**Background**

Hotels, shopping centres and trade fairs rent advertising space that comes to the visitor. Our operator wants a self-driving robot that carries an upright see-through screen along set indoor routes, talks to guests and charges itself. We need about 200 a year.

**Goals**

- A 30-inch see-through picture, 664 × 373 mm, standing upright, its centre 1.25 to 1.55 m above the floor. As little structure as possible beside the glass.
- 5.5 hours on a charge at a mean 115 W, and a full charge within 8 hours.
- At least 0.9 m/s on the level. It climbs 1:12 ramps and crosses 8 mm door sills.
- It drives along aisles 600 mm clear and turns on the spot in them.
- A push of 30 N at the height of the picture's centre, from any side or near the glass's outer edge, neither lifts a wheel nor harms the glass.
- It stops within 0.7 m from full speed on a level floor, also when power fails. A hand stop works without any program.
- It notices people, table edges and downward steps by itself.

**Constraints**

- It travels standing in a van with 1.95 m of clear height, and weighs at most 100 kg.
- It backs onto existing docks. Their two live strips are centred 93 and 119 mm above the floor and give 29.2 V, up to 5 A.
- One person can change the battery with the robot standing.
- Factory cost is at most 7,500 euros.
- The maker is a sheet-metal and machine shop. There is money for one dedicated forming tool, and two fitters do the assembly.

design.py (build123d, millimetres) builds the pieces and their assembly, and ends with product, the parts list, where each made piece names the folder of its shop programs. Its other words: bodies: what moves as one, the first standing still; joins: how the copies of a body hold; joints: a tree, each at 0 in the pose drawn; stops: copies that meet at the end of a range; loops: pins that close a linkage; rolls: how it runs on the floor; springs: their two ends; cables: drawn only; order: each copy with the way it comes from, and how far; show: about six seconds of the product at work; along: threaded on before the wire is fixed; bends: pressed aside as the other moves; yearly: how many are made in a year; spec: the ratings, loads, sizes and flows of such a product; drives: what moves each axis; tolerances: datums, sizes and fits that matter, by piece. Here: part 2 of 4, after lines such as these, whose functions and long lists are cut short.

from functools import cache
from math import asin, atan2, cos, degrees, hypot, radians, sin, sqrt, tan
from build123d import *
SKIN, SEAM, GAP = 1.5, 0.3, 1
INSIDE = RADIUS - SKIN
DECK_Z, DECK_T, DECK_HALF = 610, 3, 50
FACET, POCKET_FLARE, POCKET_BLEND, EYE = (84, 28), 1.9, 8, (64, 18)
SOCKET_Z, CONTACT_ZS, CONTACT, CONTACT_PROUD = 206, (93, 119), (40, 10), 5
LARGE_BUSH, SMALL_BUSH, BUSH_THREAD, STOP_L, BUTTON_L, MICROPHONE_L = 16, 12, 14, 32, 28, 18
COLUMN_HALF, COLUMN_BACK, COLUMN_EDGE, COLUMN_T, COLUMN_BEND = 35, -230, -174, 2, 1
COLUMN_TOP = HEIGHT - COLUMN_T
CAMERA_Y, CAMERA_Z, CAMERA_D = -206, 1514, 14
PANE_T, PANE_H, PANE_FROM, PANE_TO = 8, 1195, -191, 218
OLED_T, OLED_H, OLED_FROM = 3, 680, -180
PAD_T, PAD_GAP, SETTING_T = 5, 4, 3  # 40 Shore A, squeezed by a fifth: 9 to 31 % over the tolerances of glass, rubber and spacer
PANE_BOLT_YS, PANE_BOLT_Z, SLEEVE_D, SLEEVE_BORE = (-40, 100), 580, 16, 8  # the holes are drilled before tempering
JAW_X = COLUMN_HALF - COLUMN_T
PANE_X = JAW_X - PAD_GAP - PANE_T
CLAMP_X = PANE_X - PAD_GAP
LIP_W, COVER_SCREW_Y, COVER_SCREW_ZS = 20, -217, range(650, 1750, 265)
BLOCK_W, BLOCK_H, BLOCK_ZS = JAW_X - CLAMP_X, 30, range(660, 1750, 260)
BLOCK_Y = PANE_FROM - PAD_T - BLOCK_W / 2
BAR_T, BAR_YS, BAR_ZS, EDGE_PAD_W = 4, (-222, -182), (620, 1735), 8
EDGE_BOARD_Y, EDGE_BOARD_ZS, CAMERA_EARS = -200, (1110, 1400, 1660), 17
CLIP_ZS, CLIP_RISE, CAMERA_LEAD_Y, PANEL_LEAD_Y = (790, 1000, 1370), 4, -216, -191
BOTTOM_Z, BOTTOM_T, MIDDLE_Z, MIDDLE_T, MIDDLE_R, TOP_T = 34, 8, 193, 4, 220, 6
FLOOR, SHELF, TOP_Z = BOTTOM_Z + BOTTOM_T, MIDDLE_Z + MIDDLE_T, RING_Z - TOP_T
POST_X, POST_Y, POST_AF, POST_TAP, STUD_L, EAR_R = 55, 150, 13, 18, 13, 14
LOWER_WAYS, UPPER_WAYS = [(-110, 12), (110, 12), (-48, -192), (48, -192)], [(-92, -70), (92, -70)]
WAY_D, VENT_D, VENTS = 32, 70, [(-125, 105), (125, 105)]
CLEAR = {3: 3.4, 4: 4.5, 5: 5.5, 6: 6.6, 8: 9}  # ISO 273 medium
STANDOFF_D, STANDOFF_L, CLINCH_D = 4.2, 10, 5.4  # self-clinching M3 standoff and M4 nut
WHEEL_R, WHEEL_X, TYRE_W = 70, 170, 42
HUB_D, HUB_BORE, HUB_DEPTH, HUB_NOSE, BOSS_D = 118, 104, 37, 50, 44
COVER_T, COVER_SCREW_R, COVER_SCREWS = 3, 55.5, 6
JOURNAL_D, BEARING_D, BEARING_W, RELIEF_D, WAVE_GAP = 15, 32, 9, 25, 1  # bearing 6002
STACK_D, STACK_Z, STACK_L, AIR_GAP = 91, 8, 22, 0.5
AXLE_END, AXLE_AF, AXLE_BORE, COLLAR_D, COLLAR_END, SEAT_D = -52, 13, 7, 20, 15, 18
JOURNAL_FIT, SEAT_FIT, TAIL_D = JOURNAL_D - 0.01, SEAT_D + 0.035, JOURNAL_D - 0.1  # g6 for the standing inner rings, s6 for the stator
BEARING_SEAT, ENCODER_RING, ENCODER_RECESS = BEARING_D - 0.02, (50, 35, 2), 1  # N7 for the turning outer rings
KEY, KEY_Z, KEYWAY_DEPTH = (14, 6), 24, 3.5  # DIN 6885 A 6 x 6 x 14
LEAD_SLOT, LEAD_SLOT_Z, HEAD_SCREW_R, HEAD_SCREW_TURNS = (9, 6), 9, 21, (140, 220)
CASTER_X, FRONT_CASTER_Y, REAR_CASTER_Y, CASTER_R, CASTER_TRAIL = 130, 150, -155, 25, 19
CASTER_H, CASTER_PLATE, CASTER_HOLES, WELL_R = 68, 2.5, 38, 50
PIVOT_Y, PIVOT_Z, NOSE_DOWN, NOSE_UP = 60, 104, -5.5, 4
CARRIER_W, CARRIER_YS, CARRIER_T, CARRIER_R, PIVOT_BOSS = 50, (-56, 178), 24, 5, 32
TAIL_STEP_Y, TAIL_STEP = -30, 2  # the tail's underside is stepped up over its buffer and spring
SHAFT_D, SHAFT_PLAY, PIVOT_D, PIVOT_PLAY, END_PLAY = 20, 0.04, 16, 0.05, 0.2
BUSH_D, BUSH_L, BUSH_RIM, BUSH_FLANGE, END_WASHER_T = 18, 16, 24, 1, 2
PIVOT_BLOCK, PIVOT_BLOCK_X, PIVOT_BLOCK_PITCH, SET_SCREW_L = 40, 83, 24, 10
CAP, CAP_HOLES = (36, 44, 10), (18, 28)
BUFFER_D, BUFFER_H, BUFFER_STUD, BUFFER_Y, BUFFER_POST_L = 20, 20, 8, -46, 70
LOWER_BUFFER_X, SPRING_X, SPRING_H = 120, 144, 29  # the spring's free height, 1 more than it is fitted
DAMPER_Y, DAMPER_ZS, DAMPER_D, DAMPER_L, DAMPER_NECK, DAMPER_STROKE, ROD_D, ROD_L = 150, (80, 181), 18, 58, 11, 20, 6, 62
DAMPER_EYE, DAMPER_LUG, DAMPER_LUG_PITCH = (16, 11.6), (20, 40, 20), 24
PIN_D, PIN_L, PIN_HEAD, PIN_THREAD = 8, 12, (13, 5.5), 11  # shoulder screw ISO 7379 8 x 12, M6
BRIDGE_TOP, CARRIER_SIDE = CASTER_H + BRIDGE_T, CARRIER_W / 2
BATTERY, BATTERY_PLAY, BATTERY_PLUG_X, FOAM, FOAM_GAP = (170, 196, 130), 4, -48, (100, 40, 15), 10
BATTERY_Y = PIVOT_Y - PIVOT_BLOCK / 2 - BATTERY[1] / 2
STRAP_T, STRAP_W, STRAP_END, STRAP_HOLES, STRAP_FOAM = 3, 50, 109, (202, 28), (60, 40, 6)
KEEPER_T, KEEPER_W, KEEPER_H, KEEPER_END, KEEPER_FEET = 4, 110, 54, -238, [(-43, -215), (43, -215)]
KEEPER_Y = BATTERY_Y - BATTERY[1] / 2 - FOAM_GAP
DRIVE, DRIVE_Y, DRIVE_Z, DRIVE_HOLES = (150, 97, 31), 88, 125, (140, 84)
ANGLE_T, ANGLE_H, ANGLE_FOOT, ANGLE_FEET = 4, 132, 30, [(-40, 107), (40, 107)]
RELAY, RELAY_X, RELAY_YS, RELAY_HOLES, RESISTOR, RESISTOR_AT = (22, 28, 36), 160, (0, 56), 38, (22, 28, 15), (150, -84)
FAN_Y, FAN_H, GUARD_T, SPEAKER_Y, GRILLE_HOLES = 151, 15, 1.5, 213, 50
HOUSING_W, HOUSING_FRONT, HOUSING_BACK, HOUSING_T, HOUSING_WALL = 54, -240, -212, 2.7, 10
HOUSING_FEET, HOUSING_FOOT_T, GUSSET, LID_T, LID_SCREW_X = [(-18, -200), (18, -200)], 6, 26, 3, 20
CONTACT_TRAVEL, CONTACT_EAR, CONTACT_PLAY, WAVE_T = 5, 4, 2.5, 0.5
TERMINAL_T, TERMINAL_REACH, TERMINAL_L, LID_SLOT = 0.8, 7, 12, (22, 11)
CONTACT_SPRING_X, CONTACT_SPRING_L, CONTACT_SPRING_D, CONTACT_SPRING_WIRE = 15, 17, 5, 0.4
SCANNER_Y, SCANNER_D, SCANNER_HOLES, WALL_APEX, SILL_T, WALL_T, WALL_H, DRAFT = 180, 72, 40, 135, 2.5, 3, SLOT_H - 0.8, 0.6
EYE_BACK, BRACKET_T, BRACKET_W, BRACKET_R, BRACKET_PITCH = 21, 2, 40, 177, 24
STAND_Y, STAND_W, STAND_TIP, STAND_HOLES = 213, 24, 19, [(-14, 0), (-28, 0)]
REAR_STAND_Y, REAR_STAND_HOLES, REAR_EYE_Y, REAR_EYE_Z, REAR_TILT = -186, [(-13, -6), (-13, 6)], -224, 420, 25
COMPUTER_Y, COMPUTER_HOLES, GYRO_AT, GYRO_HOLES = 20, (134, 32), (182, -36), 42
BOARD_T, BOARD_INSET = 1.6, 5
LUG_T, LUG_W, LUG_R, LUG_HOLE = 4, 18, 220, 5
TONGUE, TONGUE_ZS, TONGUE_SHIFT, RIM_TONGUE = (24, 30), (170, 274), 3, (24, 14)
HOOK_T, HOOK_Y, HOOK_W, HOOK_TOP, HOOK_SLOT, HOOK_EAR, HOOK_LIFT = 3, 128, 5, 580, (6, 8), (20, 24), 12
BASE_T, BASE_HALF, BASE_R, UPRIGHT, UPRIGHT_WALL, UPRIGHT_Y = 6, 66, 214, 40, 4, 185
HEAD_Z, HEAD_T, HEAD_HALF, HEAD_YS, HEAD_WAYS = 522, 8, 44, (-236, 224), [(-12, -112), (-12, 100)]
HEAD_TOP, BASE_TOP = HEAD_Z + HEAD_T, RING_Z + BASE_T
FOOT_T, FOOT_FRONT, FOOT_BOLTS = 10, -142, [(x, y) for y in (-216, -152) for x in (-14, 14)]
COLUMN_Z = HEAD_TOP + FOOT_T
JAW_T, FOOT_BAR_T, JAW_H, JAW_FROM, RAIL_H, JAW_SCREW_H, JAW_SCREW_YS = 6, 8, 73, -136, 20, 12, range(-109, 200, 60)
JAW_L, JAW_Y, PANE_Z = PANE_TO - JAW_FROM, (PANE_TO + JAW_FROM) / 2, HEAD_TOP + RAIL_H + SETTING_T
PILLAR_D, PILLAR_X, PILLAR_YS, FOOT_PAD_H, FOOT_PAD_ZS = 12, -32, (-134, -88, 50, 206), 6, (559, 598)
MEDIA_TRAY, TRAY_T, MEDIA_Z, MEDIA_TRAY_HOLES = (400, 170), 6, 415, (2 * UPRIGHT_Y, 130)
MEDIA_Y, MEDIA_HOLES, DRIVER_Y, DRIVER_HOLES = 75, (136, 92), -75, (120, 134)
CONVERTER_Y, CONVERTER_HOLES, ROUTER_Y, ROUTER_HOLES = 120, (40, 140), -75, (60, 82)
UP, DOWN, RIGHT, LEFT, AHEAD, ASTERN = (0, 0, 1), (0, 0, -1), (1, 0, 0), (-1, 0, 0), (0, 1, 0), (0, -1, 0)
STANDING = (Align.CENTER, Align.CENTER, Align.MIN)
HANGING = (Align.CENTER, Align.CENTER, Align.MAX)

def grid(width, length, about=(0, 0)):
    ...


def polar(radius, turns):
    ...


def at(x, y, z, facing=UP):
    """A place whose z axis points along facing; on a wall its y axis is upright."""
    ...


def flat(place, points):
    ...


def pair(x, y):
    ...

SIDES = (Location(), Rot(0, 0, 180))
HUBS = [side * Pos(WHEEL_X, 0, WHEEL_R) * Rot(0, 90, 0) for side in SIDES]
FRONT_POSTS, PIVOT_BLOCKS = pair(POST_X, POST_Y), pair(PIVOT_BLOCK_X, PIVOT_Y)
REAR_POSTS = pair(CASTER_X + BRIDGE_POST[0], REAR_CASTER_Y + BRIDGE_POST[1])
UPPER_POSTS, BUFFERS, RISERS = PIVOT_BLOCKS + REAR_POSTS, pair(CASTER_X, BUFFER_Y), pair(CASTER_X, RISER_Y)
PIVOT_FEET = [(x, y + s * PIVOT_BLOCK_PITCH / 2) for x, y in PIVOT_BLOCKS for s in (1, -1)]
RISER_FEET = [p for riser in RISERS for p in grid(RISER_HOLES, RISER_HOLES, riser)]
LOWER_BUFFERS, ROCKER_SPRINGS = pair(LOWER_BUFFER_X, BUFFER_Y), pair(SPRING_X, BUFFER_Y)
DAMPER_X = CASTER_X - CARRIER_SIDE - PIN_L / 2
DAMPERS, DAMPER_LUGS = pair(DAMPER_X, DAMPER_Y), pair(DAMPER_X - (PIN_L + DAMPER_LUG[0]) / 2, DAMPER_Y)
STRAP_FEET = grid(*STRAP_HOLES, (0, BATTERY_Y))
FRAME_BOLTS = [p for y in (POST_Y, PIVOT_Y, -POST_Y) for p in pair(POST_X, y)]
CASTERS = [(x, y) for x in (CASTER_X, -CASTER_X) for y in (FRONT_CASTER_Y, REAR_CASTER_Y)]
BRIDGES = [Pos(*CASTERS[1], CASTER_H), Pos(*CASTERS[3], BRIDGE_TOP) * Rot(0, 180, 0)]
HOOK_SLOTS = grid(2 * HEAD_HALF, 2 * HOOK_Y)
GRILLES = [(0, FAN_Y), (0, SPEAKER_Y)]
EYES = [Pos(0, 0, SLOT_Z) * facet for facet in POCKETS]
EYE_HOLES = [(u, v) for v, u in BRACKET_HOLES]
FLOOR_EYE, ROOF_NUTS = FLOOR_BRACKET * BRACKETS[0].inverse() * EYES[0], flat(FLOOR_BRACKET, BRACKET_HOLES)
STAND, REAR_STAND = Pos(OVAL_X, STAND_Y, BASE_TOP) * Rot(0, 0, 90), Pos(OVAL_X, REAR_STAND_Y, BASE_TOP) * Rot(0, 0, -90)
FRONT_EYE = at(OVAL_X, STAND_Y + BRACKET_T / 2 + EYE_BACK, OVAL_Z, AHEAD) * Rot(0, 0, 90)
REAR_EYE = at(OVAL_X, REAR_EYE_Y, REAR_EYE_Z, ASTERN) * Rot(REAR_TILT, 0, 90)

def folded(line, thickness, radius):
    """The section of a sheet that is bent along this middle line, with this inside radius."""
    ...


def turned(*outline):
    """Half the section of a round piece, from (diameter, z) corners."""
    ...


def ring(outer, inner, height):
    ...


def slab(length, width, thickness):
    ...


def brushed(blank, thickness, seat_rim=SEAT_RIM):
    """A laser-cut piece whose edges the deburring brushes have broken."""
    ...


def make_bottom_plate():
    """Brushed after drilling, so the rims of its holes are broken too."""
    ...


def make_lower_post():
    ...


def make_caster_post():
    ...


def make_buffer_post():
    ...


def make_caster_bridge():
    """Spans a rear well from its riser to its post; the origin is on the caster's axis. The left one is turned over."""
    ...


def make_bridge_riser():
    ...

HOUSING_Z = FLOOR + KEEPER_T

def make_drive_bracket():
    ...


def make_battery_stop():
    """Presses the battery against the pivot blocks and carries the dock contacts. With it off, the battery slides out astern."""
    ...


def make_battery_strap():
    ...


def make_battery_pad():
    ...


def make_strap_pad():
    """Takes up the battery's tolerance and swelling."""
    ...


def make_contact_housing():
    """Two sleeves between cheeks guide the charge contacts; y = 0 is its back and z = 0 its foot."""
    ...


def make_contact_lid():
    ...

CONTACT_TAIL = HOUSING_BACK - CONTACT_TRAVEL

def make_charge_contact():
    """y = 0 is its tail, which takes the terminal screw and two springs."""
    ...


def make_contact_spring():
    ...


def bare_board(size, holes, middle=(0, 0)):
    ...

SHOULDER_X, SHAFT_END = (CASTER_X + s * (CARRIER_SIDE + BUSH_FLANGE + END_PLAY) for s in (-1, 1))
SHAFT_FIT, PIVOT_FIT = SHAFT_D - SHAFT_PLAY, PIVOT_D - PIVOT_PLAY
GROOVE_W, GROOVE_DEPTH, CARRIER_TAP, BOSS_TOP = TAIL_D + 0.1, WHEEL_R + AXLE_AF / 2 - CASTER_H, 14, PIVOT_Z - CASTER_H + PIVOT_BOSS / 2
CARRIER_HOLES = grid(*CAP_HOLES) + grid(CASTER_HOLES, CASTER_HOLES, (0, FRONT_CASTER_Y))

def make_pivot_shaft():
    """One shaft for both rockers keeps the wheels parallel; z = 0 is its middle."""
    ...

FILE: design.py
def make_pivot_block():
    """Holds the pivot shaft, carries the plates above, and is the battery's front stop."""
    height, shaft = MIDDLE_Z - FLOOR, PIVOT_Z - FLOOR
    with BuildPart() as part:
        Box(PIVOT_BLOCK, PIVOT_BLOCK, height, align=STANDING)
        with Locations([at(s * PIVOT_BLOCK / 2, 0, shaft, way) for s, way in ((1, RIGHT), (-1, LEFT))]):
            CounterSinkHole(SHAFT_D / 2, SHAFT_D / 2 + 0.5, PIVOT_BLOCK / 2, 90)
        with Locations(at(0, 0, height), *[at(0, s * PIVOT_BLOCK_PITCH / 2, 0, DOWN) for s in (1, -1)]):
            Hole(3, POST_TAP)
        with Locations(at(0, PIVOT_BLOCK / 2, shaft, AHEAD)):
            Hole(3, PIVOT_BLOCK / 2)
    return part.part


def make_wheel_carrier():
    """The rocker: the motor's axle at y = 0 and the front caster share the load on its pivot; z = 0 is its underside."""
    with BuildPart() as part:
        with BuildSketch():
            with Locations((0, sum(CARRIER_YS) / 2)):
                RectangleRounded(CARRIER_W, CARRIER_YS[1] - CARRIER_YS[0], CARRIER_R)
        extrude(amount=CARRIER_T)
        with Locations((0, PIVOT_Y)):
            Box(CARRIER_W, PIVOT_BOSS, BOSS_TOP, align=STANDING)
        Box(2 * CARRIER_W, GROOVE_W, GROOVE_DEPTH, align=STANDING, mode=Mode.SUBTRACT)
        with Locations((0, TAIL_STEP_Y)):
            Box(CARRIER_W, TAIL_STEP_Y - CARRIER_YS[0], TAIL_STEP, align=(Align.CENTER, Align.MAX, Align.MIN), mode=Mode.SUBTRACT)
        with Locations([at(s * CARRIER_SIDE, PIVOT_Y, PIVOT_Z - CASTER_H, way) for s, way in ((1, RIGHT), (-1, LEFT))]):
            CounterSinkHole(BUSH_D / 2, BUSH_D / 2 + 0.5, CARRIER_SIDE, 90)
        with Locations([at(x, y, 0, DOWN) for x, y in CARRIER_HOLES]):
            Hole(2.5, CARRIER_TAP)
        with Locations([at(s * CARRIER_SIDE, DAMPER_Y, DAMPER_ZS[0] - CASTER_H, way) for s, way in ((1, RIGHT), (-1, LEFT))]):
            Hole(3, POST_TAP)  # for the damper's pin, in both faces so that one rocker serves either side
    return part.part


def make_damper_lug():
    """Hangs under the middle plate and takes the damper's upper pin; z = 0 is its top."""
    with BuildPart() as part:
        Box(*DAMPER_LUG, align=HANGING)
        with GridLocations(0, DAMPER_LUG_PITCH, 1, 2):
            Hole(3)
        with Locations(at(0, 0, DAMPER_ZS[1] - MIDDLE_Z, RIGHT)):
            Hole(3)
    return part.part


def make_axle_cap():
    with BuildPart() as part:
        with BuildSketch():
            RectangleRounded(*CAP[:2], 3)
            with Locations(grid(*CAP_HOLES)):
                Circle(CLEAR[5] / 2, mode=Mode.SUBTRACT)
        extrude(amount=CAP[2])
    return part.part


# ---------------------------------------------------------------- Hub motor: z is the axis, outward from the hub's open face

FLAT_END, INNER_BEARING = CASTER_X + CARRIER_SIDE - WHEEL_X, COVER_T - WAVE_GAP - BEARING_W
AXLE_TIP, BORE_END, BORE_POINT = HUB_DEPTH + BEARING_W, COLLAR_END - 1, AXLE_BORE / 2 * tan(radians(20))
SPIGOT_D, COVER_BACK, RING_SEAT = HUB_BORE - 0.04, INNER_BEARING - 3, STACK_Z + STACK_L + 1
COVER_HOLES = polar(COVER_SCREW_R, range(0, 360, 360 // COVER_SCREWS))
JOURNAL_END, RECESS_D, RECESS_Z = INNER_BEARING - 1, ENCODER_RING[0] + 0.06, COVER_T - ENCODER_RECESS
AXLE_TAIL = [(TAIL_D - 1, AXLE_END), (TAIL_D, AXLE_END + 0.5), (TAIL_D, JOURNAL_END - 0.5), (JOURNAL_FIT, JOURNAL_END),
             (JOURNAL_FIT, COVER_T), (COLLAR_D, COVER_T)]
AXLE_NOSE = [(JOURNAL_D - 1, AXLE_TIP), (JOURNAL_FIT, AXLE_TIP - 0.5), (JOURNAL_FIT, HUB_DEPTH), (SEAT_D - 0.6, HUB_DEPTH),
             (SEAT_FIT, HUB_DEPTH - 0.3), (SEAT_FIT, COLLAR_END), (COLLAR_D, COLLAR_END)]
HUB_INSIDE = [(HUB_BORE + 1, 0), (HUB_BORE, 0.5), (HUB_BORE, RING_SEAT), (HUB_BORE - 6, RING_SEAT), (HUB_BORE - 6, HUB_DEPTH),
              (BEARING_D + 1, HUB_DEPTH), (BEARING_SEAT, HUB_DEPTH + 0.5), (BEARING_SEAT, AXLE_TIP), (RELIEF_D, AXLE_TIP)]
HUB_OUTSIDE = [(BOSS_D - 4, HUB_NOSE), (BOSS_D + 12, TYRE_W), (HUB_D - 2, TYRE_W), (HUB_D, TYRE_W - 1)]
COVER_INSIDE = [(RECESS_D + 0.6, COVER_T), (RECESS_D, COVER_T - 0.3), (RECESS_D, RECESS_Z), (BEARING_D + 1, RECESS_Z), (BEARING_SEAT, RECESS_Z - 0.5),
                (BEARING_SEAT, INNER_BEARING), (RELIEF_D, INNER_BEARING), (RELIEF_D, COVER_BACK + 2), (JOURNAL_D + 1, COVER_BACK + 2)]
COVER_SPIGOT = [(SPIGOT_D - 1, COVER_T), (SPIGOT_D, COVER_T - 0.5), (SPIGOT_D, 0), (HUB_D, 0)]
COVER_OUTSIDE = [(BOSS_D - 4, COVER_BACK), (BOSS_D + 8, -COVER_T), (HUB_D, -COVER_T)]
HUB_TAP = 9


def make_axle():
    with BuildPart() as part:
        revolve(turned((AXLE_BORE, AXLE_END), *AXLE_TAIL, *AXLE_NOSE[::-1], (0, AXLE_TIP), (0, BORE_END + BORE_POINT), (AXLE_BORE, BORE_END)), Axis.Z)
        with Locations([(s * (AXLE_AF + 4) / 2, 0, FLAT_END) for s in (1, -1)]):
            Box(4, 2 * JOURNAL_D, FLAT_END - AXLE_END, align=HANGING, mode=Mode.SUBTRACT)
        with BuildSketch(Plane.YZ.offset(SEAT_D / 2 - KEYWAY_DEPTH)):
            with Locations((0, KEY_Z)):
                SlotOverall(*KEY, rotation=90)
        extrude(amount=SEAT_D, mode=Mode.SUBTRACT)
        with BuildSketch(Plane.YZ):
            with Locations((0, LEAD_SLOT_Z)):
                SlotOverall(*LEAD_SLOT, rotation=90)
        extrude(amount=COLLAR_D, mode=Mode.SUBTRACT)
    return part.part


def make_wheel_hub():
    relief = AXLE_TIP + 2
    with BuildPart() as part:
        revolve(turned((HUB_D, 0), *HUB_INSIDE, (RELIEF_D, relief), (0, relief), (0, HUB_NOSE), *HUB_OUTSIDE), Axis.Z)
        with Locations([at(x, y, 0, DOWN) for x, y in COVER_HOLES]):
            Hole(1.5, HUB_TAP)
    return part.part


def make_hub_cover():
    with BuildPart() as part:
        revolve(turned(*COVER_INSIDE, (JOURNAL_D + 1, COVER_BACK), *COVER_OUTSIDE, *COVER_SPIGOT[::-1]), Axis.Z)
        with Locations(COVER_HOLES):
            Hole(CLEAR[3] / 2)
    return part.part


def make_tyre():
    with BuildPart() as part:
        Cylinder(WHEEL_R, TYRE_W, align=STANDING)
        fillet(part.edges().filter_by(GeomType.CIRCLE), 7)
        Hole(HUB_D / 2 + 0.02)
    return part.part


def make_stator():
    """Eighteen wound teeth on a keyed spider."""
    with BuildPart() as part:
        with BuildSketch(Plane.XY.offset(STACK_Z)):
            Circle(STACK_D / 2)
            Circle(28, mode=Mode.SUBTRACT)
            with PolarLocations(STACK_D / 2, 18, 10):
                Rectangle(5, 2, mode=Mode.SUBTRACT)
        extrude(amount=STACK_L)
        with BuildSketch(Plane.XY.offset(STACK_Z - 3.5)):
            with PolarLocations(36, 18):
                RectangleRounded(11, 9.5, 2)
        extrude(amount=STACK_L + 7)
        top = STACK_Z + STACK_L
        revolve(turned((SEAT_D, COLLAR_END), (58, COLLAR_END), (58, COLLAR_END + 7), (28, COLLAR_END + 7), (28, top + 1), (SEAT_D, top + 1)), Axis.Z)
        with Locations((SEAT_D / 2, 0, KEY_Z)):
            Box(5.6, KEY[1], STACK_L, mode=Mode.SUBTRACT)
        with Locations(polar(HEAD_SCREW_R, HEAD_SCREW_TURNS)):
            Hole(1.5)
    return part.part


def make_magnet_ring():
    """Twenty magnets in a steel ring."""
    with BuildPart() as part:
        with BuildSketch():
            Circle(HUB_BORE / 2 - 0.03)
            Circle(STACK_D / 2 + AIR_GAP, mode=Mode.SUBTRACT)
            with PolarLocations(STACK_D / 2 + AIR_GAP, 20):
                Rectangle(6, 1.5, mode=Mode.SUBTRACT)
        extrude(amount=STACK_L + 2)
    return part.part


def make_encoder_head():
    with BuildPart() as part:
        with BuildSketch():
            Circle(26)
            Circle(15, mode=Mode.SUBTRACT)
            Polygon((0, 0), *polar(60, (125, 235)), align=None, mode=Mode.INTERSECT)
            with Locations(polar(HEAD_SCREW_R, HEAD_SCREW_TURNS)):
                Circle(CLEAR[3] / 2, mode=Mode.SUBTRACT)
        extrude(amount=-2)
        with Locations((-HEAD_SCREW_R, 0, 0)):
            Box(8, 12, COLLAR_END - RECESS_Z - ENCODER_RING[2] - 1, align=HANGING)
    return part.part


def make_lead_grommet():
    with BuildPart() as part:
        with BuildSketch(Plane.YZ.offset(AXLE_BORE / 2)):
            SlotOverall(*LEAD_SLOT, rotation=90)
            SlotOverall(LEAD_SLOT[0] - 1.4, LEAD_SLOT[1] - 1.4, rotation=90, mode=Mode.SUBTRACT)
        extrude(amount=(COLLAR_D - AXLE_BORE) / 2 + 0.5)
    return part.part


def make_key():
    with BuildPart() as part:
        with BuildSketch():
            SlotOverall(*KEY)
        extrude(amount=KEY[1])
    return part.part


def make_bush():
    with BuildPart() as part:
        revolve(turned((PIVOT_D, BUSH_FLANGE), (BUSH_RIM, BUSH_FLANGE), (BUSH_RIM, 0), (BUSH_D, 0), (BUSH_D, -BUSH_L), (PIVOT_D, -BUSH_L)), Axis.Z)
    return part.part


# ---------------------------------------------------------------- Upper frame, column and screen


def make_frame_base():
    with BuildPart() as part:
        with BuildSketch():
            Circle(BASE_R)
            Rectangle(2 * BASE_HALF, 3 * BASE_R, mode=Mode.INTERSECT)
            with Locations(FRAME_BOLTS):
                Circle(CLEAR[6] / 2, mode=Mode.SUBTRACT)
            with Locations(flat(STAND, STAND_HOLES) + flat(REAR_STAND, REAR_STAND_HOLES)):
                Circle(2, mode=Mode.SUBTRACT)
            with Locations(FOOT_BOLTS, (0, UPRIGHT_Y), (0, -UPRIGHT_Y)):
                Circle(6, mode=Mode.SUBTRACT)  # ways for the key to the column's bolts, and vents of the uprights
        extrude(amount=BASE_T)
    return part.part


def make_frame_upright():
    with BuildPart() as part:
        with BuildSketch():
            RectangleRounded(UPRIGHT, UPRIGHT, 2 * UPRIGHT_WALL)
            RectangleRounded(UPRIGHT - 2 * UPRIGHT_WALL, UPRIGHT - 2 * UPRIGHT_WALL, UPRIGHT_WALL, mode=Mode.SUBTRACT)
        extrude(amount=HEAD_Z - BASE_TOP)
        with Locations([at(UPRIGHT / 2, 0, MEDIA_Z - BASE_TOP + s * MEDIA_TRAY_HOLES[1] / 2, RIGHT) for s in (1, -1)]):
            Hole(2, UPRIGHT_WALL)
    return part.part


def make_frame_head():
    with BuildPart() as part:
        with BuildSketch():
            with Locations((0, sum(HEAD_YS) / 2)):
                RectangleRounded(2 * HEAD_HALF, HEAD_YS[1] - HEAD_YS[0], 4)
            with Locations(HOOK_SLOTS):
                RectangleRounded(*HOOK_EAR, 3)
                RectangleRounded(*HOOK_SLOT, 1, mode=Mode.SUBTRACT)
            for holes, size in ((HEAD_WAYS, WAY_D), (FOOT_BOLTS, CLEAR[8]), ([(PILLAR_X, y) for y in PILLAR_YS], CLEAR[6])):
                with Locations(holes):
                    Circle(size / 2, mode=Mode.SUBTRACT)
        extrude(amount=HEAD_T)
    return part.part


def jaw_plate(height, hole, thickness, bolt_hole=0):
    """A bar along the pane's foot; y = 0 is its lower edge."""
    with BuildPart() as part:
        with BuildSketch():
            Rectangle(JAW_L, height, align=(Align.CENTER, Align.MIN))
            with Locations([(y - JAW_Y, JAW_SCREW_H) for y in JAW_SCREW_YS]):
                Circle(hole / 2, mode=Mode.SUBTRACT)
            if bolt_hole:
                with Locations([(y - JAW_Y, PANE_BOLT_Z - HEAD_TOP) for y in PANE_BOLT_YS]):
                    Circle(bolt_hole / 2, mode=Mode.SUBTRACT)
        extrude(amount=thickness)
    return part.part


def make_pane_jaw():
    return jaw_plate(JAW_H, 4, JAW_T, 6)


def make_pane_rail():
    return jaw_plate(RAIL_H, CLEAR[4], BLOCK_W)


def make_foot_clamp_bar():
    return jaw_plate(JAW_H, CLEAR[4], FOOT_BAR_T, CLEAR[6])


def make_foot_pad():
    return slab(JAW_L - 4, FOOT_PAD_H, PAD_T)


def make_setting_pad():
    return slab(PANE_T + 2, JAW_L - 4, SETTING_T)


def make_edge_pad():
    return slab(EDGE_PAD_W, BLOCK_H, PAD_T)


LIP_X = COLUMN_T - COLUMN_HALF
COLUMN_LINE = [(JAW_X + COLUMN_T / 2, COLUMN_EDGE), (JAW_X + COLUMN_T / 2, COLUMN_BACK + COLUMN_T / 2),
               (LIP_X + COLUMN_T / 2, COLUMN_BACK + COLUMN_T / 2), (LIP_X + COLUMN_T / 2, COLUMN_BACK + LIP_W)]
COVER_LINE = [(LIP_X - COLUMN_T / 2, COLUMN_BACK + 1), (LIP_X - COLUMN_T / 2, COLUMN_EDGE - COLUMN_T / 2),
              (PANE_X - OLED_T - PAD_GAP, COLUMN_EDGE - COLUMN_T / 2)]
COVER_Z = DECK_Z + GAP


def column_blank():
    with BuildPart() as part:
        extrude(folded(COLUMN_LINE, COLUMN_T, COLUMN_BEND), COLUMN_TOP - COLUMN_Z, dir=UP)
        with Locations(at(COLUMN_HALF, CAMERA_Y, CAMERA_Z - COLUMN_Z, RIGHT)):
            Hole(CAMERA_D / 2, COLUMN_T)
        with Locations([at(LIP_X, COVER_SCREW_Y, z - COLUMN_Z, LEFT) for z in COVER_SCREW_ZS]):
            Hole(CLINCH_D / 2, COLUMN_T)
    return part.part


def make_column():
    return brushed(column_blank(), COLUMN_T)


def make_column_foot():
    with BuildPart() as part:
        with BuildSketch():
            with Locations((0, (HEAD_YS[0] + FOOT_FRONT) / 2)):
                RectangleRounded(2 * HEAD_HALF, FOOT_FRONT - HEAD_YS[0], 4)
            with Locations(FOOT_BOLTS):
                Circle(4, mode=Mode.SUBTRACT)
        extrude(amount=FOOT_T)
    return part.part


def make_clamp_block():
    with BuildPart() as part:
        Box(BLOCK_W, BLOCK_H, BLOCK_W, align=STANDING)
        Hole(2)
    return part.part


def make_column_clamp_bar():
    """Clamps the pane's long edge, and carries the camera and the panel's edge board."""
    with BuildPart() as part:
        with BuildSketch():
            with Locations((sum(BAR_YS) / 2, sum(BAR_ZS) / 2 - BAR_ZS[0])):
                RectangleRounded(BAR_YS[1] - BAR_YS[0], BAR_ZS[1] - BAR_ZS[0], 3)
            for y, levels, size in (
                (BLOCK_Y, BLOCK_ZS, CLEAR[4]),
                (EDGE_BOARD_Y, EDGE_BOARD_ZS, STANDOFF_D),
                (CAMERA_Y, (CAMERA_Z - CAMERA_EARS, CAMERA_Z + CAMERA_EARS), CLEAR[3]),
            ):
                with Locations([(y, z - BAR_ZS[0]) for z in levels]):
                    Circle(size / 2, mode=Mode.SUBTRACT)
        extrude(amount=BAR_T)
    return part.part


def column_cover_blank():
    with BuildPart() as part:
        extrude(folded(COVER_LINE, COLUMN_T, COLUMN_BEND), COLUMN_TOP - COVER_Z, dir=UP)
        with Locations([at(-COLUMN_HALF, COVER_SCREW_Y, z - COVER_Z, LEFT) for z in COVER_SCREW_ZS]):
            Hole(CLEAR[4] / 2, COLUMN_T)
    return part.part


def make_column_cover():
    return brushed(column_cover_blank(), COLUMN_T)


def make_column_cap():
    with BuildPart() as part:
        with BuildSketch():
            with Locations((0, (COLUMN_BACK + COLUMN_EDGE) / 2)):
                RectangleRounded(2 * COLUMN_HALF, COLUMN_EDGE - COLUMN_BACK, COLUMN_BEND + COLUMN_T)
            with Locations((PANE_X - OLED_T - PAD_GAP, PANE_FROM - PAD_GAP)):
                RectangleRounded(COLUMN_HALF, COLUMN_HALF, 1, align=Align.MIN, mode=Mode.SUBTRACT)  # keeps steel off the glass
        extrude(amount=COLUMN_T)
    return part.part


def make_media_tray():
    """Spreads the heat of display driver and converter."""
    with BuildPart() as part:
        with BuildSketch():
            RectangleRounded(*MEDIA_TRAY, 5)
            for holes, size in (
                (grid(*MEDIA_TRAY_HOLES), CLEAR[4]),
                (grid(*MEDIA_HOLES, (MEDIA_Y, 0)), STANDOFF_D),
                (grid(*DRIVER_HOLES, (DRIVER_Y, 0)) + grid(*CONVERTER_HOLES, (CONVERTER_Y, 0)) + grid(*ROUTER_HOLES, (ROUTER_Y, 0)), 4),
            ):
                with Locations(holes):
                    Circle(size / 2, mode=Mode.SUBTRACT)
        extrude(amount=TRAY_T)
    return part.part


# ---------------------------------------------------------------- Bought units, to catalogue sizes

DRIVE_CASE, COMPUTER, GYRO, DRIVER = (DRIVE[0] - 22, *DRIVE[1:]), (120, 86, 42), (28, 28, 14), (140, 120, 30)
CONVERTER, ROUTER, DRIVE_PORT_ZS, PORT_X, PORT_Z, PORT_PITCH = (60, 128, 25), (80, 70, 25), (135, 158), 3, SHELF + 27, 20
BATTERY_PLACE, COMPUTER_PLACE = Pos(0, BATTERY_Y, FLOOR), Pos(0, COMPUTER_Y, SHELF)
DRIVE_PLACE = at(0, DRIVE_Y, DRIVE_Z, AHEAD)
TRAY_PLACE = at(UPRIGHT / 2, 0, MEDIA_Z, RIGHT)
MEDIA_PLACE, ROUTER_PLACE = TRAY_PLACE * Pos(MEDIA_Y, 0, STANDOFF_L), TRAY_PLACE * Pos(ROUTER_Y, 0, TRAY_T)
RELAY_PLACE, RESISTOR_PLACES = at(RELAY_X, 0, MIDDLE_Z, DOWN), [at(x, y, MIDDLE_Z, DOWN) for x, y in pair(*RESISTOR_AT)]
RELAY_SHIFTS = [Pos(0, y, 0) * side for y in RELAY_YS for side in SIDES]  # the two that brake through the resistors, then the two that short
DRIVER_PLACE, CONVERTER_PLACE = (TRAY_PLACE * at(y, 0, 0, DOWN) for y in (DRIVER_Y, CONVERTER_Y))

# Sockets, each with z out of its mouth
BATTERY_PORT = at(BATTERY_PLUG_X, BATTERY_Y - BATTERY[1] / 2 - 8, 124, ASTERN)
DRIVE_PORTS = {name: at(way[0] * DRIVE_CASE[0] / 2, DRIVE_Y + 16, DRIVE_PORT_ZS[row], way)
               for name, way, row in (("right", RIGHT, 0), ("left", LEFT, 0), ("bus", RIGHT, 1), ("power", LEFT, 1))}
COMPUTER_PORTS = {
    "right": at(COMPUTER[0] / 2, LOWER_WAYS[1][1], PORT_Z, RIGHT), "left": at(-COMPUTER[0] / 2, LOWER_WAYS[0][1], PORT_Z, LEFT),
    "network": at(COMPUTER[0] / 2, -6, PORT_Z, RIGHT), "serial": at(COMPUTER[0] / 2, -10, SHELF + 14, RIGHT),
    "power": at(42, COMPUTER_Y - COMPUTER[1] / 2, PORT_Z + 4, ASTERN), "scanner": at(0, COMPUTER_Y + COMPUTER[1] / 2, SHELF + 7, AHEAD),
    "rear": at(-42, COMPUTER_Y - COMPUTER[1] / 2, PORT_Z + 4, ASTERN), "floor": at(28, COMPUTER_Y + COMPUTER[1] / 2, PORT_Z, AHEAD),
    "front": at(-COMPUTER[0] / 2, -6, PORT_Z, LEFT),
}
DRIVER_PORTS = {name: at(PORT_X, DRIVER_Y + DRIVER[0] / 2, z, AHEAD) for name, z in (("power", 410), ("touch", 390), ("video", 370))}
DRIVER_PORTS["panel"] = at(PORT_X, -117, MEDIA_Z + DRIVER[1] / 2)
CONVERTER_PORTS = {"in": at(PORT_X, CONVERTER_Y, MEDIA_Z - CONVERTER[1] / 2, DOWN), "out": at(PORT_X, CONVERTER_Y - CONVERTER[0] / 2, 465, ASTERN)}
ROUTER_PORTS = {name: ROUTER_PLACE * at(k * PORT_PITCH, -ROUTER[1] / 2, 15, ASTERN) for k, name in enumerate(("power", "network", "media"), -1)}
RELAY_PORTS = {name: at(RELAY_X - RELAY[0] / 2, 0, z, LEFT) for name, z in (("coil", 177), ("phases", 164))}
RELAY_PORTS["link"] = at(RELAY_X + RELAY[0] / 2, 0, 170, RIGHT)
RESISTOR_PORT = Pos(0, 0, RESISTOR[2])


def make_caster_plate():
    """z = 0 is the floor, as for the fork."""
    with BuildPart() as part:
        with BuildSketch(Plane.XY.offset(CASTER_H)):
            RectangleRounded(CASTER_HOLES + 12, CASTER_HOLES + 12, 5)
            with Locations(grid(CASTER_HOLES, CASTER_HOLES)):
                Circle(CLEAR[5] / 2, mode=Mode.SUBTRACT)
        extrude(amount=-CASTER_PLATE)
        revolve(turned((0, CASTER_H - 1), (38, CASTER_H - 1), (38, 60), (10, 60), (10, 55), (0, 55)), Axis.Z)
    return part.part


def make_caster_fork():
    with BuildPart() as part:
        with BuildSketch(Plane.YZ):
            Polygon((-17, 56), (-CASTER_TRAIL - 7, CASTER_R - 6), (-CASTER_TRAIL + 6, CASTER_R - 6), (13, 50), (13, 56), align=None)
        extrude(amount=13, both=True)
        Box(21, 100, 53, align=STANDING, mode=Mode.SUBTRACT)
        with Locations((0, 0, 55)):
            Cylinder(19, 4.9, align=STANDING)
            Cylinder(5.05, 5, align=STANDING, mode=Mode.SUBTRACT)
        with Locations((0, -CASTER_TRAIL, CASTER_R)):
            Cylinder(3, 28, rotation=(0, 90, 0))
    return part.part


def make_caster_wheel():
    with BuildPart() as part:
        Cylinder(CASTER_R, 20)
        fillet(part.edges().filter_by(GeomType.CIRCLE), 4)
        Hole(3.05)
    return part.part


def make_battery():
    with BuildPart() as part:
        Box(*BATTERY, align=STANDING)
        fillet(part.edges().filter_by(Axis.Z), 6)
        with Locations(BATTERY_PLACE.inverse() * BATTERY_PORT):
            Box(18, 12, 16, align=HANGING)
    return part.part


def cased_unit(plate, holes, case, fins=0, home=Location(), ports=()):
    """An electronic unit: a mounting plate with M4 holes, and a case with cooling fins and keyed sockets."""
    with BuildPart() as part:
        with BuildSketch():
            RectangleRounded(*plate, 3)
            with Locations(holes):
                Circle(CLEAR[4] / 2, mode=Mode.SUBTRACT)
        extrude(amount=3)
        with BuildSketch():
            RectangleRounded(*case[:2], 3)
        extrude(amount=case[2])
        if fins:
            with Locations((0, 0, case[2])), GridLocations(8, 0, fins, 1):
                Box(5, case[1], 5, align=HANGING, mode=Mode.SUBTRACT)
        for port in ports:
            with BuildSketch(Plane(home.inverse() * port)):
                Trapezoid(14, 10, 80)
                Trapezoid(11.6, 8, 80, mode=Mode.SUBTRACT)
            extrude(amount=2.5)
    return part.part


def make_servo_drive():
    return cased_unit(DRIVE[:2], grid(*DRIVE_HOLES), DRIVE_CASE, 13, DRIVE_PLACE, DRIVE_PORTS.values())


def make_navigation_computer():
    return cased_unit((COMPUTER_HOLES[0] + 12, COMPUTER[1]), grid(*COMPUTER_HOLES), COMPUTER, 12, COMPUTER_PLACE, COMPUTER_PORTS.values())


def make_gyroscope():
    return cased_unit((GYRO[0], GYRO_HOLES + 12), [(0, GYRO_HOLES / 2), (0, -GYRO_HOLES / 2)], GYRO)


def make_display_driver():
    return cased_unit((DRIVER[0], DRIVER_HOLES[1] + 12), grid(*DRIVER_HOLES), DRIVER, 14, DRIVER_PLACE, DRIVER_PORTS.values())


def make_display_converter():
    return cased_unit((CONVERTER[0], CONVERTER_HOLES[1] + 12), grid(*CONVERTER_HOLES), CONVERTER, 0, CONVERTER_PLACE, CONVERTER_PORTS.values())


def make_router():
    return cased_unit((ROUTER[0], ROUTER_HOLES[1] + 12), grid(*ROUTER_HOLES), ROUTER, 0, ROUTER_PLACE, ROUTER_PORTS.values())

def make_brake_relay():
    return cased_unit((RELAY[0], RELAY_HOLES + 12), [(0, RELAY_HOLES / 2), (0, -RELAY_HOLES / 2)], RELAY, 0, RELAY_PLACE, RELAY_PORTS.values())


def make_brake_resistor():
    return cased_unit((RESISTOR[0], RELAY_HOLES + 12), [(0, RELAY_HOLES / 2), (0, -RELAY_HOLES / 2)], RESISTOR, ports=[RESISTOR_PORT])


def make_rocker_buffer(height):
    with BuildPart() as part:
        Cylinder(BUFFER_D / 2, height, align=STANDING)
        Cylinder(3, BUFFER_STUD, align=HANGING)
    return part.part


def damper_eye():
    with BuildPart() as part:
        Cylinder(DAMPER_EYE[0] / 2, DAMPER_EYE[1], rotation=(0, 90, 0))
    return part.part


def make_damper_tube():
    """The origin is the middle of its eye, as for the rod."""
    mouth = -DAMPER_NECK - DAMPER_L
    floor = DAMPER_ZS[0] + ROD_L + DAMPER_STROKE / 2 - DAMPER_ZS[1]
    with BuildPart() as part:
        revolve(turned((0, 0), (PIN_D, 0), (PIN_D, -DAMPER_NECK), (DAMPER_D, -DAMPER_NECK), (DAMPER_D, mouth), (ROD_D + 0.1, mouth),
                       (ROD_D + 0.1, floor), (0, floor)), Axis.Z)
        add(damper_eye())
        with Locations(at(0, 0, 0, RIGHT)):
            Hole(PIN_D / 2 + 0.03)
    return part.part


def make_damper_rod():
    with BuildPart() as part:
        Cylinder(ROD_D / 2, ROD_L, align=STANDING)
        add(damper_eye())
        with Locations(at(0, 0, 0, RIGHT)):
            Hole(PIN_D / 2 + 0.03)
    return part.part


def make_damper_pin():
    """z = 0 is its shoulder."""
    across, top = PIN_HEAD[0], PIN_L + PIN_HEAD[1]
    with BuildPart() as part:
        revolve(turned((0, -PIN_THREAD), (4.8, -PIN_THREAD), (6, 0.6 - PIN_THREAD), (6, 0), (PIN_D, 0), (PIN_D, PIN_L), (across, PIN_L),
                       (across, top - 0.5), (across - 1, top), (0, top)), Axis.Z)
        with BuildSketch(Plane.XY.offset(top)):
            RegularPolygon(2, 6, major_radius=False)
        extrude(amount=-3.3, mode=Mode.SUBTRACT)
    return part.part


def make_ring_terminal():
    """Its barrel stands square to the ring, and passes the lid's slot."""
    with BuildPart() as part:
        with BuildSketch():
            SlotCenterPoint((TERMINAL_REACH / 2, 0), (TERMINAL_REACH, 0), 4.5)
            Circle(4)
            Circle(2.15, mode=Mode.SUBTRACT)
        extrude(amount=TERMINAL_T)
        with Locations((TERMINAL_REACH, 0)):
            Cylinder(2.25, TERMINAL_L, align=STANDING)
    return part.part


def make_glass_pane():
    """The origin is the middle of its back."""
    with BuildPart() as part:
        Box(PANE_TO - PANE_FROM, PANE_H, PANE_T, align=STANDING)
        with Locations([(y - (PANE_FROM + PANE_TO) / 2, PANE_BOLT_Z - PANE_Z - PANE_H / 2) for y in PANE_BOLT_YS]):
            Hole(SLEEVE_D / 2 + 0.05)
    return part.part


def make_media_board():
    with BuildPart() as part:
        add(bare_board([pitch + 2 * BOARD_INSET for pitch in MEDIA_HOLES], grid(*MEDIA_HOLES)))
        Box(44, 44, 14, align=STANDING)
        with Locations((0, 0, 14)), GridLocations(6, 0, 7, 1):
            Box(3.5, 44, 9, align=HANGING, mode=Mode.SUBTRACT)
        with GridLocations(PORT_PITCH, MEDIA_HOLES[1] - 4, 6, 2):
            Box(14, 14, 10, align=STANDING)
    return part.part


def make_edge_board():
    with BuildPart() as part:
        Box(26, 620, BOARD_T, align=STANDING)
        with Locations([(0, z - EDGE_BOARD_ZS[1]) for z in EDGE_BOARD_ZS]):
            Hole(1.6)
        with GridLocations(0, 150, 1, 4):
            Box(14, 50, 4, align=STANDING)
    return part.part


def make_fan():
    with BuildPart() as part:
        with BuildSketch():
            RectangleRounded(60, 60, 4)
            Circle(28.5, mode=Mode.SUBTRACT)
            Circle(13)
            with PolarLocations(20, 7):
                Rectangle(20, 4, rotation=25)
            with Locations(grid(GRILLE_HOLES, GRILLE_HOLES)):
                Circle(CLEAR[4] / 2, mode=Mode.SUBTRACT)
        extrude(amount=FAN_H)
    return part.part


def make_fan_guard():
    with BuildPart() as part:
        with BuildSketch():
            for radius in range(29, 0, -6):
                Circle(radius)
                Circle(radius - GUARD_T, mode=Mode.SUBTRACT)
            with PolarLocations(18, 4, 45):
                Rectangle(28, GUARD_T)
            with Locations(grid(GRILLE_HOLES, GRILLE_HOLES)):
                Circle(4)
                Circle(CLEAR[4] / 2, mode=Mode.SUBTRACT)
        extrude(amount=GUARD_T)
    return part.part


def make_speaker():
    with BuildPart() as part:
        with BuildSketch():
            RectangleRounded(62, 62, 6)
            Circle(26, mode=Mode.SUBTRACT)
            with Locations(grid(GRILLE_HOLES, GRILLE_HOLES)):
                Circle(CLEAR[4] / 2, mode=Mode.SUBTRACT)
        extrude(amount=3)
        revolve(turned((52, 0), (57, 0), (57, 4), (34, 16), (42, 16), (42, 30), (0, 30), (0, 11), (20, 11)), Axis.Z)
    return part.part


def make_laser_scanner():
    with BuildPart() as part:
        revolve(turned((0, 0), (SCANNER_D, 0), (SCANNER_D, 19), (62, 21), (60, 39), (56, 41), (0, 41)), Axis.Z)
        with Locations([at(x, y, 0, DOWN) for x, y in grid(SCANNER_HOLES, SCANNER_HOLES)]):
            Hole(1.5, 6)
    return part.part


def make_depth_camera():
    """z = 0 is the pocket's facet."""
    with BuildPart() as part:
        with BuildSketch(Plane.XY.offset(-EYE_BACK)):
            SlotOverall(EYE[0] + 8, EYE[1] + 10)
        extrude(amount=EYE_BACK - SILL_T - 0.5)
        with Locations([at(u, v, -EYE_BACK, DOWN) for u, v in EYE_HOLES]):
            Hole(1.5, 6)
    return part.part


def make_camera():
    with BuildPart() as part:
        Box(22, 2 * CAMERA_EARS + 8, 7, align=STANDING)
        Cylinder(6, 11, align=STANDING)
        with Locations([at(0, s * CAMERA_EARS, 0, DOWN) for s in (1, -1)]):
            Hole(1.5, 5)
    return part.part


def make_camera_window():
    with BuildPart() as part:
        Cylinder(CAMERA_D / 2 - 0.1, COLUMN_T, align=STANDING)
        Cylinder(CAMERA_D / 2 + 3, 0.5, align=HANGING)
    return part.part


def panel_part(head, bush, depth):
    """A fitting with a threaded bush under its head; z = 0 is the panel's face."""
    with BuildPart() as part:
        revolve(turned((0, -depth), (bush - 3, -depth), (bush - 3, -BUSH_THREAD), (bush, -BUSH_THREAD), (bush, 0), *head, (0, head[-1][1])), Axis.Z)
    return part.part


def make_stop_button():
    return panel_part([(20, 0), (20, 5), (27, 7), (27, 12), (24, 14)], LARGE_BUSH, STOP_L)


def make_push_button():
    return panel_part([(19, 0), (19, 1), (17, 2), (13, 2), (13, 2.5)], LARGE_BUSH, BUTTON_L)


def make_microphone():
    return panel_part([(15, 0), (15, 1), (13, 2)], SMALL_BUSH, MICROPHONE_L)


def make_charge_socket():
    return panel_part([(20, 0), (20, 1), (19, 1.5), (12, 1.5), (12, -6)], LARGE_BUSH, 20)


def make_aerial():
    with BuildPart() as part:
        revolve(turned((0, 0), (26, 0), (26, 3), (13, 37), (0, 37)), Axis.Z)
        fillet(part.edges().filter_by(GeomType.CIRCLE).sort_by(Axis.Z)[-1], 5)
        Cylinder(SMALL_BUSH / 2, BUSH_THREAD, align=HANGING)
    return part.part


def make_grommet(sheet):
    with BuildPart() as part:
        revolve(turned((WAY_D - 4, -2), (WAY_D + 5, -2), (WAY_D + 5, 0), (WAY_D, 0), (WAY_D, sheet), (WAY_D + 1, sheet), (WAY_D + 1, sheet + 1),
                       (WAY_D - 4, sheet + 2)), Axis.Z)
    return part.part


def make_cable_clip():
    with BuildPart() as part:
        with BuildSketch(Plane.XZ):
            Rectangle(10, 1.2, align=(Align.CENTER, Align.MIN))
            with Locations((0, CLIP_RISE)):
                Circle(3.5)
                Circle(2.5, mode=Mode.SUBTRACT)
                Rectangle(3, 4, align=(Align.CENTER, Align.MIN), mode=Mode.SUBTRACT)
        extrude(amount=7, both=True)
    return part.part


def make_clinch_nut():
    with BuildPart() as part:
        revolve(turned((4, -0.9), (CLINCH_D, -0.9), (CLINCH_D, 0), (7.9, 0), (7.9, 2), (4, 2)), Axis.Z)
    return part.part


def make_nut(d, across, height):
    with BuildPart() as part:
        with BuildSketch():
            RegularPolygon(across / 2, 6, major_radius=False)
        extrude(amount=height)
        Hole(d / 2)
    return part.part


def make_set_screw():
    with BuildPart() as part:
        revolve(turned((0, 0), (6, 0), (6, 1 - SET_SCREW_L), (4, -SET_SCREW_L), (0, -SET_SCREW_L)), Axis.Z)
        with BuildSketch():
            RegularPolygon(1.5, 6, major_radius=False)
        extrude(amount=-3.5, mode=Mode.SUBTRACT)
    return part.part


HEADS = {("ISO4762", 4): (7, 4, 3), ("ISO4762", 5): (8.5, 5, 4), ("ISO4762", 6): (10, 6, 5), ("ISO4762", 8): (13, 8, 6),
         ("ISO7380", 3): (5.7, 1.65, 2), ("ISO7380", 4): (7.6, 2.2, 2.5), ("ISO7380", 6): (10.5, 3.3, 4), ("TAPPING", 2.9): (5.5, 2.4, 2)}
# The screws of chassis, casters, battery, frame and glass clamps go in with medium thread lock too
SCREWS = {
    "Post screw": ("ISO7380", 6, 20), "Bridge screw": ("ISO4762", 6, 40), "Caster screw": ("ISO4762", 5, 10),
    "Caster post screw": ("ISO7380", 6, 20), "Pivot screw, thread lock": ("ISO7380", 6, 12), "Pane bolt, thread lock": ("ISO4762", 6, 30),
    "Relay screw": ("ISO7380", 4, 8), "Socket screw": ("ISO7380", 4, 6), "Router screw": ("ISO7380", 4, 8),
    "Cap screw, thread lock": ("ISO4762", 5, 25), "Hub screw, thread lock": ("ISO7380", 3, 10), "Encoder screw, thread lock": ("ISO7380", 3, 6),
    "Strap screw": ("ISO4762", 6, 10), "Drive screw": ("ISO7380", 4, 8), "Fan screw": ("ISO4762", 4, 25), "Speaker screw": ("ISO7380", 4, 8),
    "Housing screw": ("ISO7380", 4, 12), "Lid screw": ("TAPPING", 2.9, 9.5), "Terminal screw": ("ISO7380", 4, 8),
    "Shelf screw": ("ISO4762", 6, 12), "Scanner screw": ("ISO7380", 3, 8), "Eye screw": ("ISO7380", 3, 6), "Sill screw": ("ISO4762", 4, 20),
    "Bracket screw": ("ISO7380", 4, 6), "Battery stop screw": ("ISO4762", 6, 12), "Drive bracket screw": ("ISO7380", 4, 12),
    "Unit screw": ("ISO7380", 4, 8), "Board screw": ("ISO7380", 3, 6), "Top screw": ("ISO7380", 6, 20), "Cleat screw": ("ISO7380", 4, 10),
    "Brow screw": ("ISO7380", 4, 10), "Ring screw": ("ISO7380", 3, 16), "Frame screw": ("ISO4762", 6, 12),
    "Column bolt": ("ISO4762", 8, 20), "Tray screw": ("ISO7380", 4, 10), "Driver screw": ("ISO7380", 4, 8), "Media screw": ("ISO7380", 3, 6),
    "Shell screw": ("ISO4762", 4, 10), "Deck screw": ("ISO7380", 6, 20), "Jaw screw": ("ISO4762", 4, 30), "Clamp screw": ("ISO7380", 4, 12),
    "Camera screw": ("ISO7380", 3, 8), "Edge board screw": ("ISO7380", 3, 6), "Cover screw": ("ISO7380", 4, 8), "Leg screw": ("ISO7380", 4, 8),
    "Lug screw": ("ISO7380", 4, 12), "Rim screw": ("ISO7380", 4, 12),
}


@cache
def make_screw(standard, d, length):
    across, high, key = HEADS[standard, d]
    with BuildPart() as part:
        crown = [(across, 0.9 * high), (0.9 * across, high)] if standard == "ISO4762" else [(across, 0.15 * high), (0.8 * across, 0.65 * high), (0.45 * across, high)]
        revolve(turned((0, -length), (0.8 * d, -length), (d, 0.1 * d - length), (d, 0), (across, 0), *crown, (0, high)), Axis.Z)
        with BuildSketch(Plane.XY.offset(high)):
            RegularPolygon(key / 2, 6, major_radius=False)
        extrude(amount=-0.55 * high, mode=Mode.SUBTRACT)
    return part.part


def copies(piece, places):
    return [place * piece for place in places]


def screws(name, places):
    return copies(make_screw(*SCREWS[name]), places)


def level(points, z, facing=UP):
    return [at(x, y, z, facing) for x, y in points]


def within(places, offsets):
    return [place * offset for place in places for offset in offsets]


def lugs(turns, z):
    return [Rot(0, 0, a) * Pos(LUG_R, 0, z) for a in turns]


CAP_Z = WHEEL_R - AXLE_AF / 2 - CAP[2]
CARRIERS = [Pos(x, 0, 0) for x in (CASTER_X, -CASTER_X)]
PIVOT_BUSHES = within(CARRIERS, [at(s * CARRIER_SIDE, PIVOT_Y, PIVOT_Z, way) for s, way in ((1, RIGHT), (-1, LEFT))])
SHAFT_ENDS = [at(s * SHAFT_END, PIVOT_Y, PIVOT_Z, way) for s, way in ((1, RIGHT), (-1, LEFT))]
BUFFER_POST_Z = MIDDLE_Z - BUFFER_POST_L
STRAP_PADS = [at(0, 0, BATTERY[2] + BATTERY_PLAY, DOWN), *(side * at(BATTERY[0] / 2 + BATTERY_PLAY, 0, BATTERY[2] / 2, LEFT) * Rot(0, 0, 90) for side in SIDES)]
BEARING_PLACES = within(HUBS, [Pos(0, 0, INNER_BEARING), Pos(0, 0, HUB_DEPTH)])
DAMPER_PINS = [at(s * (DAMPER_X + end * PIN_L / 2), DAMPER_Y, z, (-s * end, 0, 0)) for z, end in zip(DAMPER_ZS, (1, -1)) for s in (1, -1)]
STAND_SCREWS = within([REAR_STAND], level(REAR_STAND_HOLES, BRACKET_T)) + within([STAND], level(STAND_HOLES, BRACKET_T))
ALL_EYES, TERMINALS = [*EYES, FLOOR_EYE, REAR_EYE, FRONT_EYE], [at(0, CONTACT_TAIL, z, AHEAD) * Rot(0, 0, 180) for z in CONTACT_ZS]
CONTACT_SPRINGS = [(x, z) for z in CONTACT_ZS for x in (-CONTACT_SPRING_X, CONTACT_SPRING_X)]
LID = at(0, HOUSING_BACK, sum(CONTACT_ZS) / 2, AHEAD)
EDGE_BOARD_X, PAD_Y, PAD_FACES = CLAMP_X - STANDOFF_L, BAR_YS[1] - EDGE_PAD_W / 2, ((JAW_X, LEFT), (CLAMP_X, RIGHT))
CLIPS = [at(CLAMP_X, CAMERA_LEAD_Y, z, RIGHT) for z in CLIP_ZS] + [at(CLAMP_X - BAR_T, PANEL_LEAD_Y, z, LEFT) for z in CLIP_ZS[:2]]
PANE_TOP = PANE_Z + PANE_H
TONGUE_R = sqrt(INSIDE**2 - (TONGUE[0] / 2 + TONGUE_SHIFT) ** 2) - SKIN  # the free end slips behind the front shells with 0.3 of play

if __name__ == "__main__":
    assembly = Compound(children=[
        Pos(0, 0, BOTTOM_Z) * make_bottom_plate(),  # Bottom plate-1
        *copies(make_caster_bridge(), BRIDGES),  # Caster bridge
        *copies(make_bridge_riser(), level(RISERS, FLOOR)),  # Bridge riser
        *screws("Bridge screw", level(RISER_FEET, BRIDGE_TOP)),  # Bridge screw
        *copies(make_caster_post(), level(REAR_POSTS, BRIDGE_TOP)),  # Caster post
        *screws("Caster post screw", level(REAR_POSTS, CASTER_H, DOWN)),  # Caster post screw
        *copies(make_caster_plate(), level(CASTERS, 0)),  # Caster plate
        *copies(make_caster_fork(), level(CASTERS, 0)),  # Caster fork
        *copies(make_caster_wheel(), [at(x, y - CASTER_TRAIL, CASTER_R, RIGHT) for x, y in CASTERS]),  # Caster wheel
        *screws("Caster screw", within(level(CASTERS, 0), level(grid(CASTER_HOLES, CASTER_HOLES), CASTER_H - CASTER_PLATE, DOWN))),  # Caster screw
        *copies(make_lower_post(), level(FRONT_POSTS, FLOOR)),  # Lower post
        *copies(make_pivot_block(), level(PIVOT_BLOCKS, FLOOR)),  # Pivot block
        *screws("Post screw", level(FRONT_POSTS + PIVOT_FEET, BOTTOM_Z, DOWN)),  # Post screw
        at(0, PIVOT_Y, PIVOT_Z, RIGHT) * make_pivot_shaft(),  # Pivot shaft-1
        *copies(make_set_screw(), [at(x, y + SHAFT_FIT / 2 + SET_SCREW_L, PIVOT_Z, AHEAD) for x, y in PIVOT_BLOCKS]),  # Set screw
        *copies(ring(BUSH_RIM, 6.4, END_WASHER_T), SHAFT_ENDS),  # End washer
        *screws("Pivot screw, thread lock", within(SHAFT_ENDS, [Pos(0, 0, END_WASHER_T)])),  # Pivot screw, thread lock
        *copies(make_buffer_post(), level(BUFFERS, BUFFER_POST_Z)),  # Buffer post
        *copies(make_rocker_buffer(BUFFER_H), level(LOWER_BUFFERS, FLOOR) + level(BUFFERS, BUFFER_POST_Z, DOWN)),  # Rocker buffer
        *copies(make_rocker_buffer(SPRING_H), level(ROCKER_SPRINGS, FLOOR)),  # Rocker spring
        *copies(make_damper_lug(), level(DAMPER_LUGS, MIDDLE_Z)),  # Damper lug
        *copies(make_damper_tube(), level(DAMPERS, DAMPER_ZS[1])),  # Damper tube
        *copies(make_damper_rod(), level(DAMPERS, DAMPER_ZS[0])),  # Damper rod
        *copies(make_damper_pin(), DAMPER_PINS),  # Damper pin, thread lock
        *copies(make_wheel_carrier(), within(CARRIERS, [Pos(0, 0, CASTER_H)])),  # Wheel carrier
        *copies(make_bush(), PIVOT_BUSHES),  # Guide bush
        *copies(make_axle_cap(), within(CARRIERS, [Pos(0, 0, CAP_Z)])),  # Axle cap
        *screws("Cap screw, thread lock", within(CARRIERS, level(grid(*CAP_HOLES), CAP_Z, DOWN))),  # Cap screw, thread lock
        *copies(make_axle(), HUBS),  # Axle
        *copies(make_key(), within(HUBS, [Pos(SEAT_D / 2 - KEYWAY_DEPTH, 0, KEY_Z) * Rot(0, 90, 0)])),  # Stator key
        *copies(make_lead_grommet(), within(HUBS, [Pos(0, 0, LEAD_SLOT_Z)])),  # Lead grommet
        *copies(make_stator(), HUBS),  # Motor stator
        *copies(make_encoder_head(), within(HUBS, [Pos(0, 0, COLLAR_END)])),  # Encoder head
        *screws("Encoder screw, thread lock", within(HUBS, level(polar(HEAD_SCREW_R, HEAD_SCREW_TURNS), COLLAR_END - 2, DOWN))),  # Encoder screw, thread lock
        *copies(ring(20.4, JOURNAL_D, BEARING_W), BEARING_PLACES),  # Bearing inner ring
        *copies(ring(BEARING_D, 21, BEARING_W), BEARING_PLACES),  # Bearing outer ring
        *copies(ring(COLLAR_D, JOURNAL_D + 0.3, WAVE_GAP), within(HUBS, [Pos(0, 0, COVER_T - WAVE_GAP)])),  # Wave washer
        *copies(make_wheel_hub(), HUBS),  # Wheel hub
        *copies(make_magnet_ring(), within(HUBS, [Pos(0, 0, STACK_Z - 1)])),  # Motor rotor
        *copies(make_hub_cover(), HUBS),  # Hub cover
        *copies(ring(*ENCODER_RING), within(HUBS, [Pos(0, 0, RECESS_Z)])),  # Encoder ring
        *screws("Hub screw, thread lock", within(HUBS, level(COVER_HOLES, -COVER_T, DOWN))),  # Hub screw, thread lock
        *copies(make_tyre(), HUBS),  # Tyre
        BATTERY_PLACE * make_battery(),  # Battery-1
        BATTERY_PLACE * make_battery_strap(),  # Battery strap-1
        *copies(make_strap_pad(), within([BATTERY_PLACE], STRAP_PADS)),  # Strap pad
        *screws("Strap screw", level(STRAP_FEET, FLOOR + STRAP_T)),  # Strap screw
        Pos(0, 0, FLOOR) * make_battery_stop(),  # Battery stop-1
        at(0, KEEPER_Y, FLOOR + KEEPER_H - FOAM[1] / 2 - 2, AHEAD) * make_battery_pad(),  # Battery pad-1
        *screws("Battery stop screw", level(KEEPER_FEET, HOUSING_Z)),  # Battery stop screw
        Pos(0, 0, FLOOR) * make_drive_bracket(),  # Drive bracket-1
        *screws("Drive bracket screw", level(ANGLE_FEET, BOTTOM_Z, DOWN)),  # Drive bracket screw
        DRIVE_PLACE * make_servo_drive(),  # Servo drive-1
        *screws("Drive screw", within([DRIVE_PLACE], level(grid(*DRIVE_HOLES), 3))),  # Drive screw
        Pos(0, FAN_Y, FLOOR) * make_fan(),  # Fan-1
        Pos(0, FAN_Y, FLOOR + FAN_H) * make_fan_guard(),  # Fan guard-1
        *screws("Fan screw", level(grid(GRILLE_HOLES, GRILLE_HOLES, GRILLES[0]), FLOOR + FAN_H + GUARD_T)),  # Fan screw
        Pos(0, SPEAKER_Y, FLOOR) * make_speaker(),  # Speaker-1
        *screws("Speaker screw", level(grid(GRILLE_HOLES, GRILLE_HOLES, GRILLES[1]), FLOOR + 3)),  # Speaker screw
        Pos(0, HOUSING_BACK, HOUSING_Z) * make_contact_housing(),  # Contact housing-1
        *screws("Housing screw", level(HOUSING_FEET, HOUSING_Z + HOUSING_FOOT_T)),  # Housing screw
        *copies(make_charge_contact(), [Pos(0, CONTACT_TAIL, z - CONTACT[1] / 2) for z in CONTACT_ZS]),  # Charge contact
        *copies(make_ring_terminal(), TERMINALS),  # Ring terminal
        *copies(ring(9, 4.3, WAVE_T), within(TERMINALS, [Pos(0, 0, TERMINAL_T)])),  # Terminal spring washer
        *screws("Terminal screw", within(TERMINALS, [Pos(0, 0, TERMINAL_T + WAVE_T)])),  # Terminal screw
        *copies(make_contact_spring(), [at(x, HOUSING_BACK, z, ASTERN) for x, z in CONTACT_SPRINGS]),  # Contact spring
        LID * make_contact_lid(),  # Contact lid-1
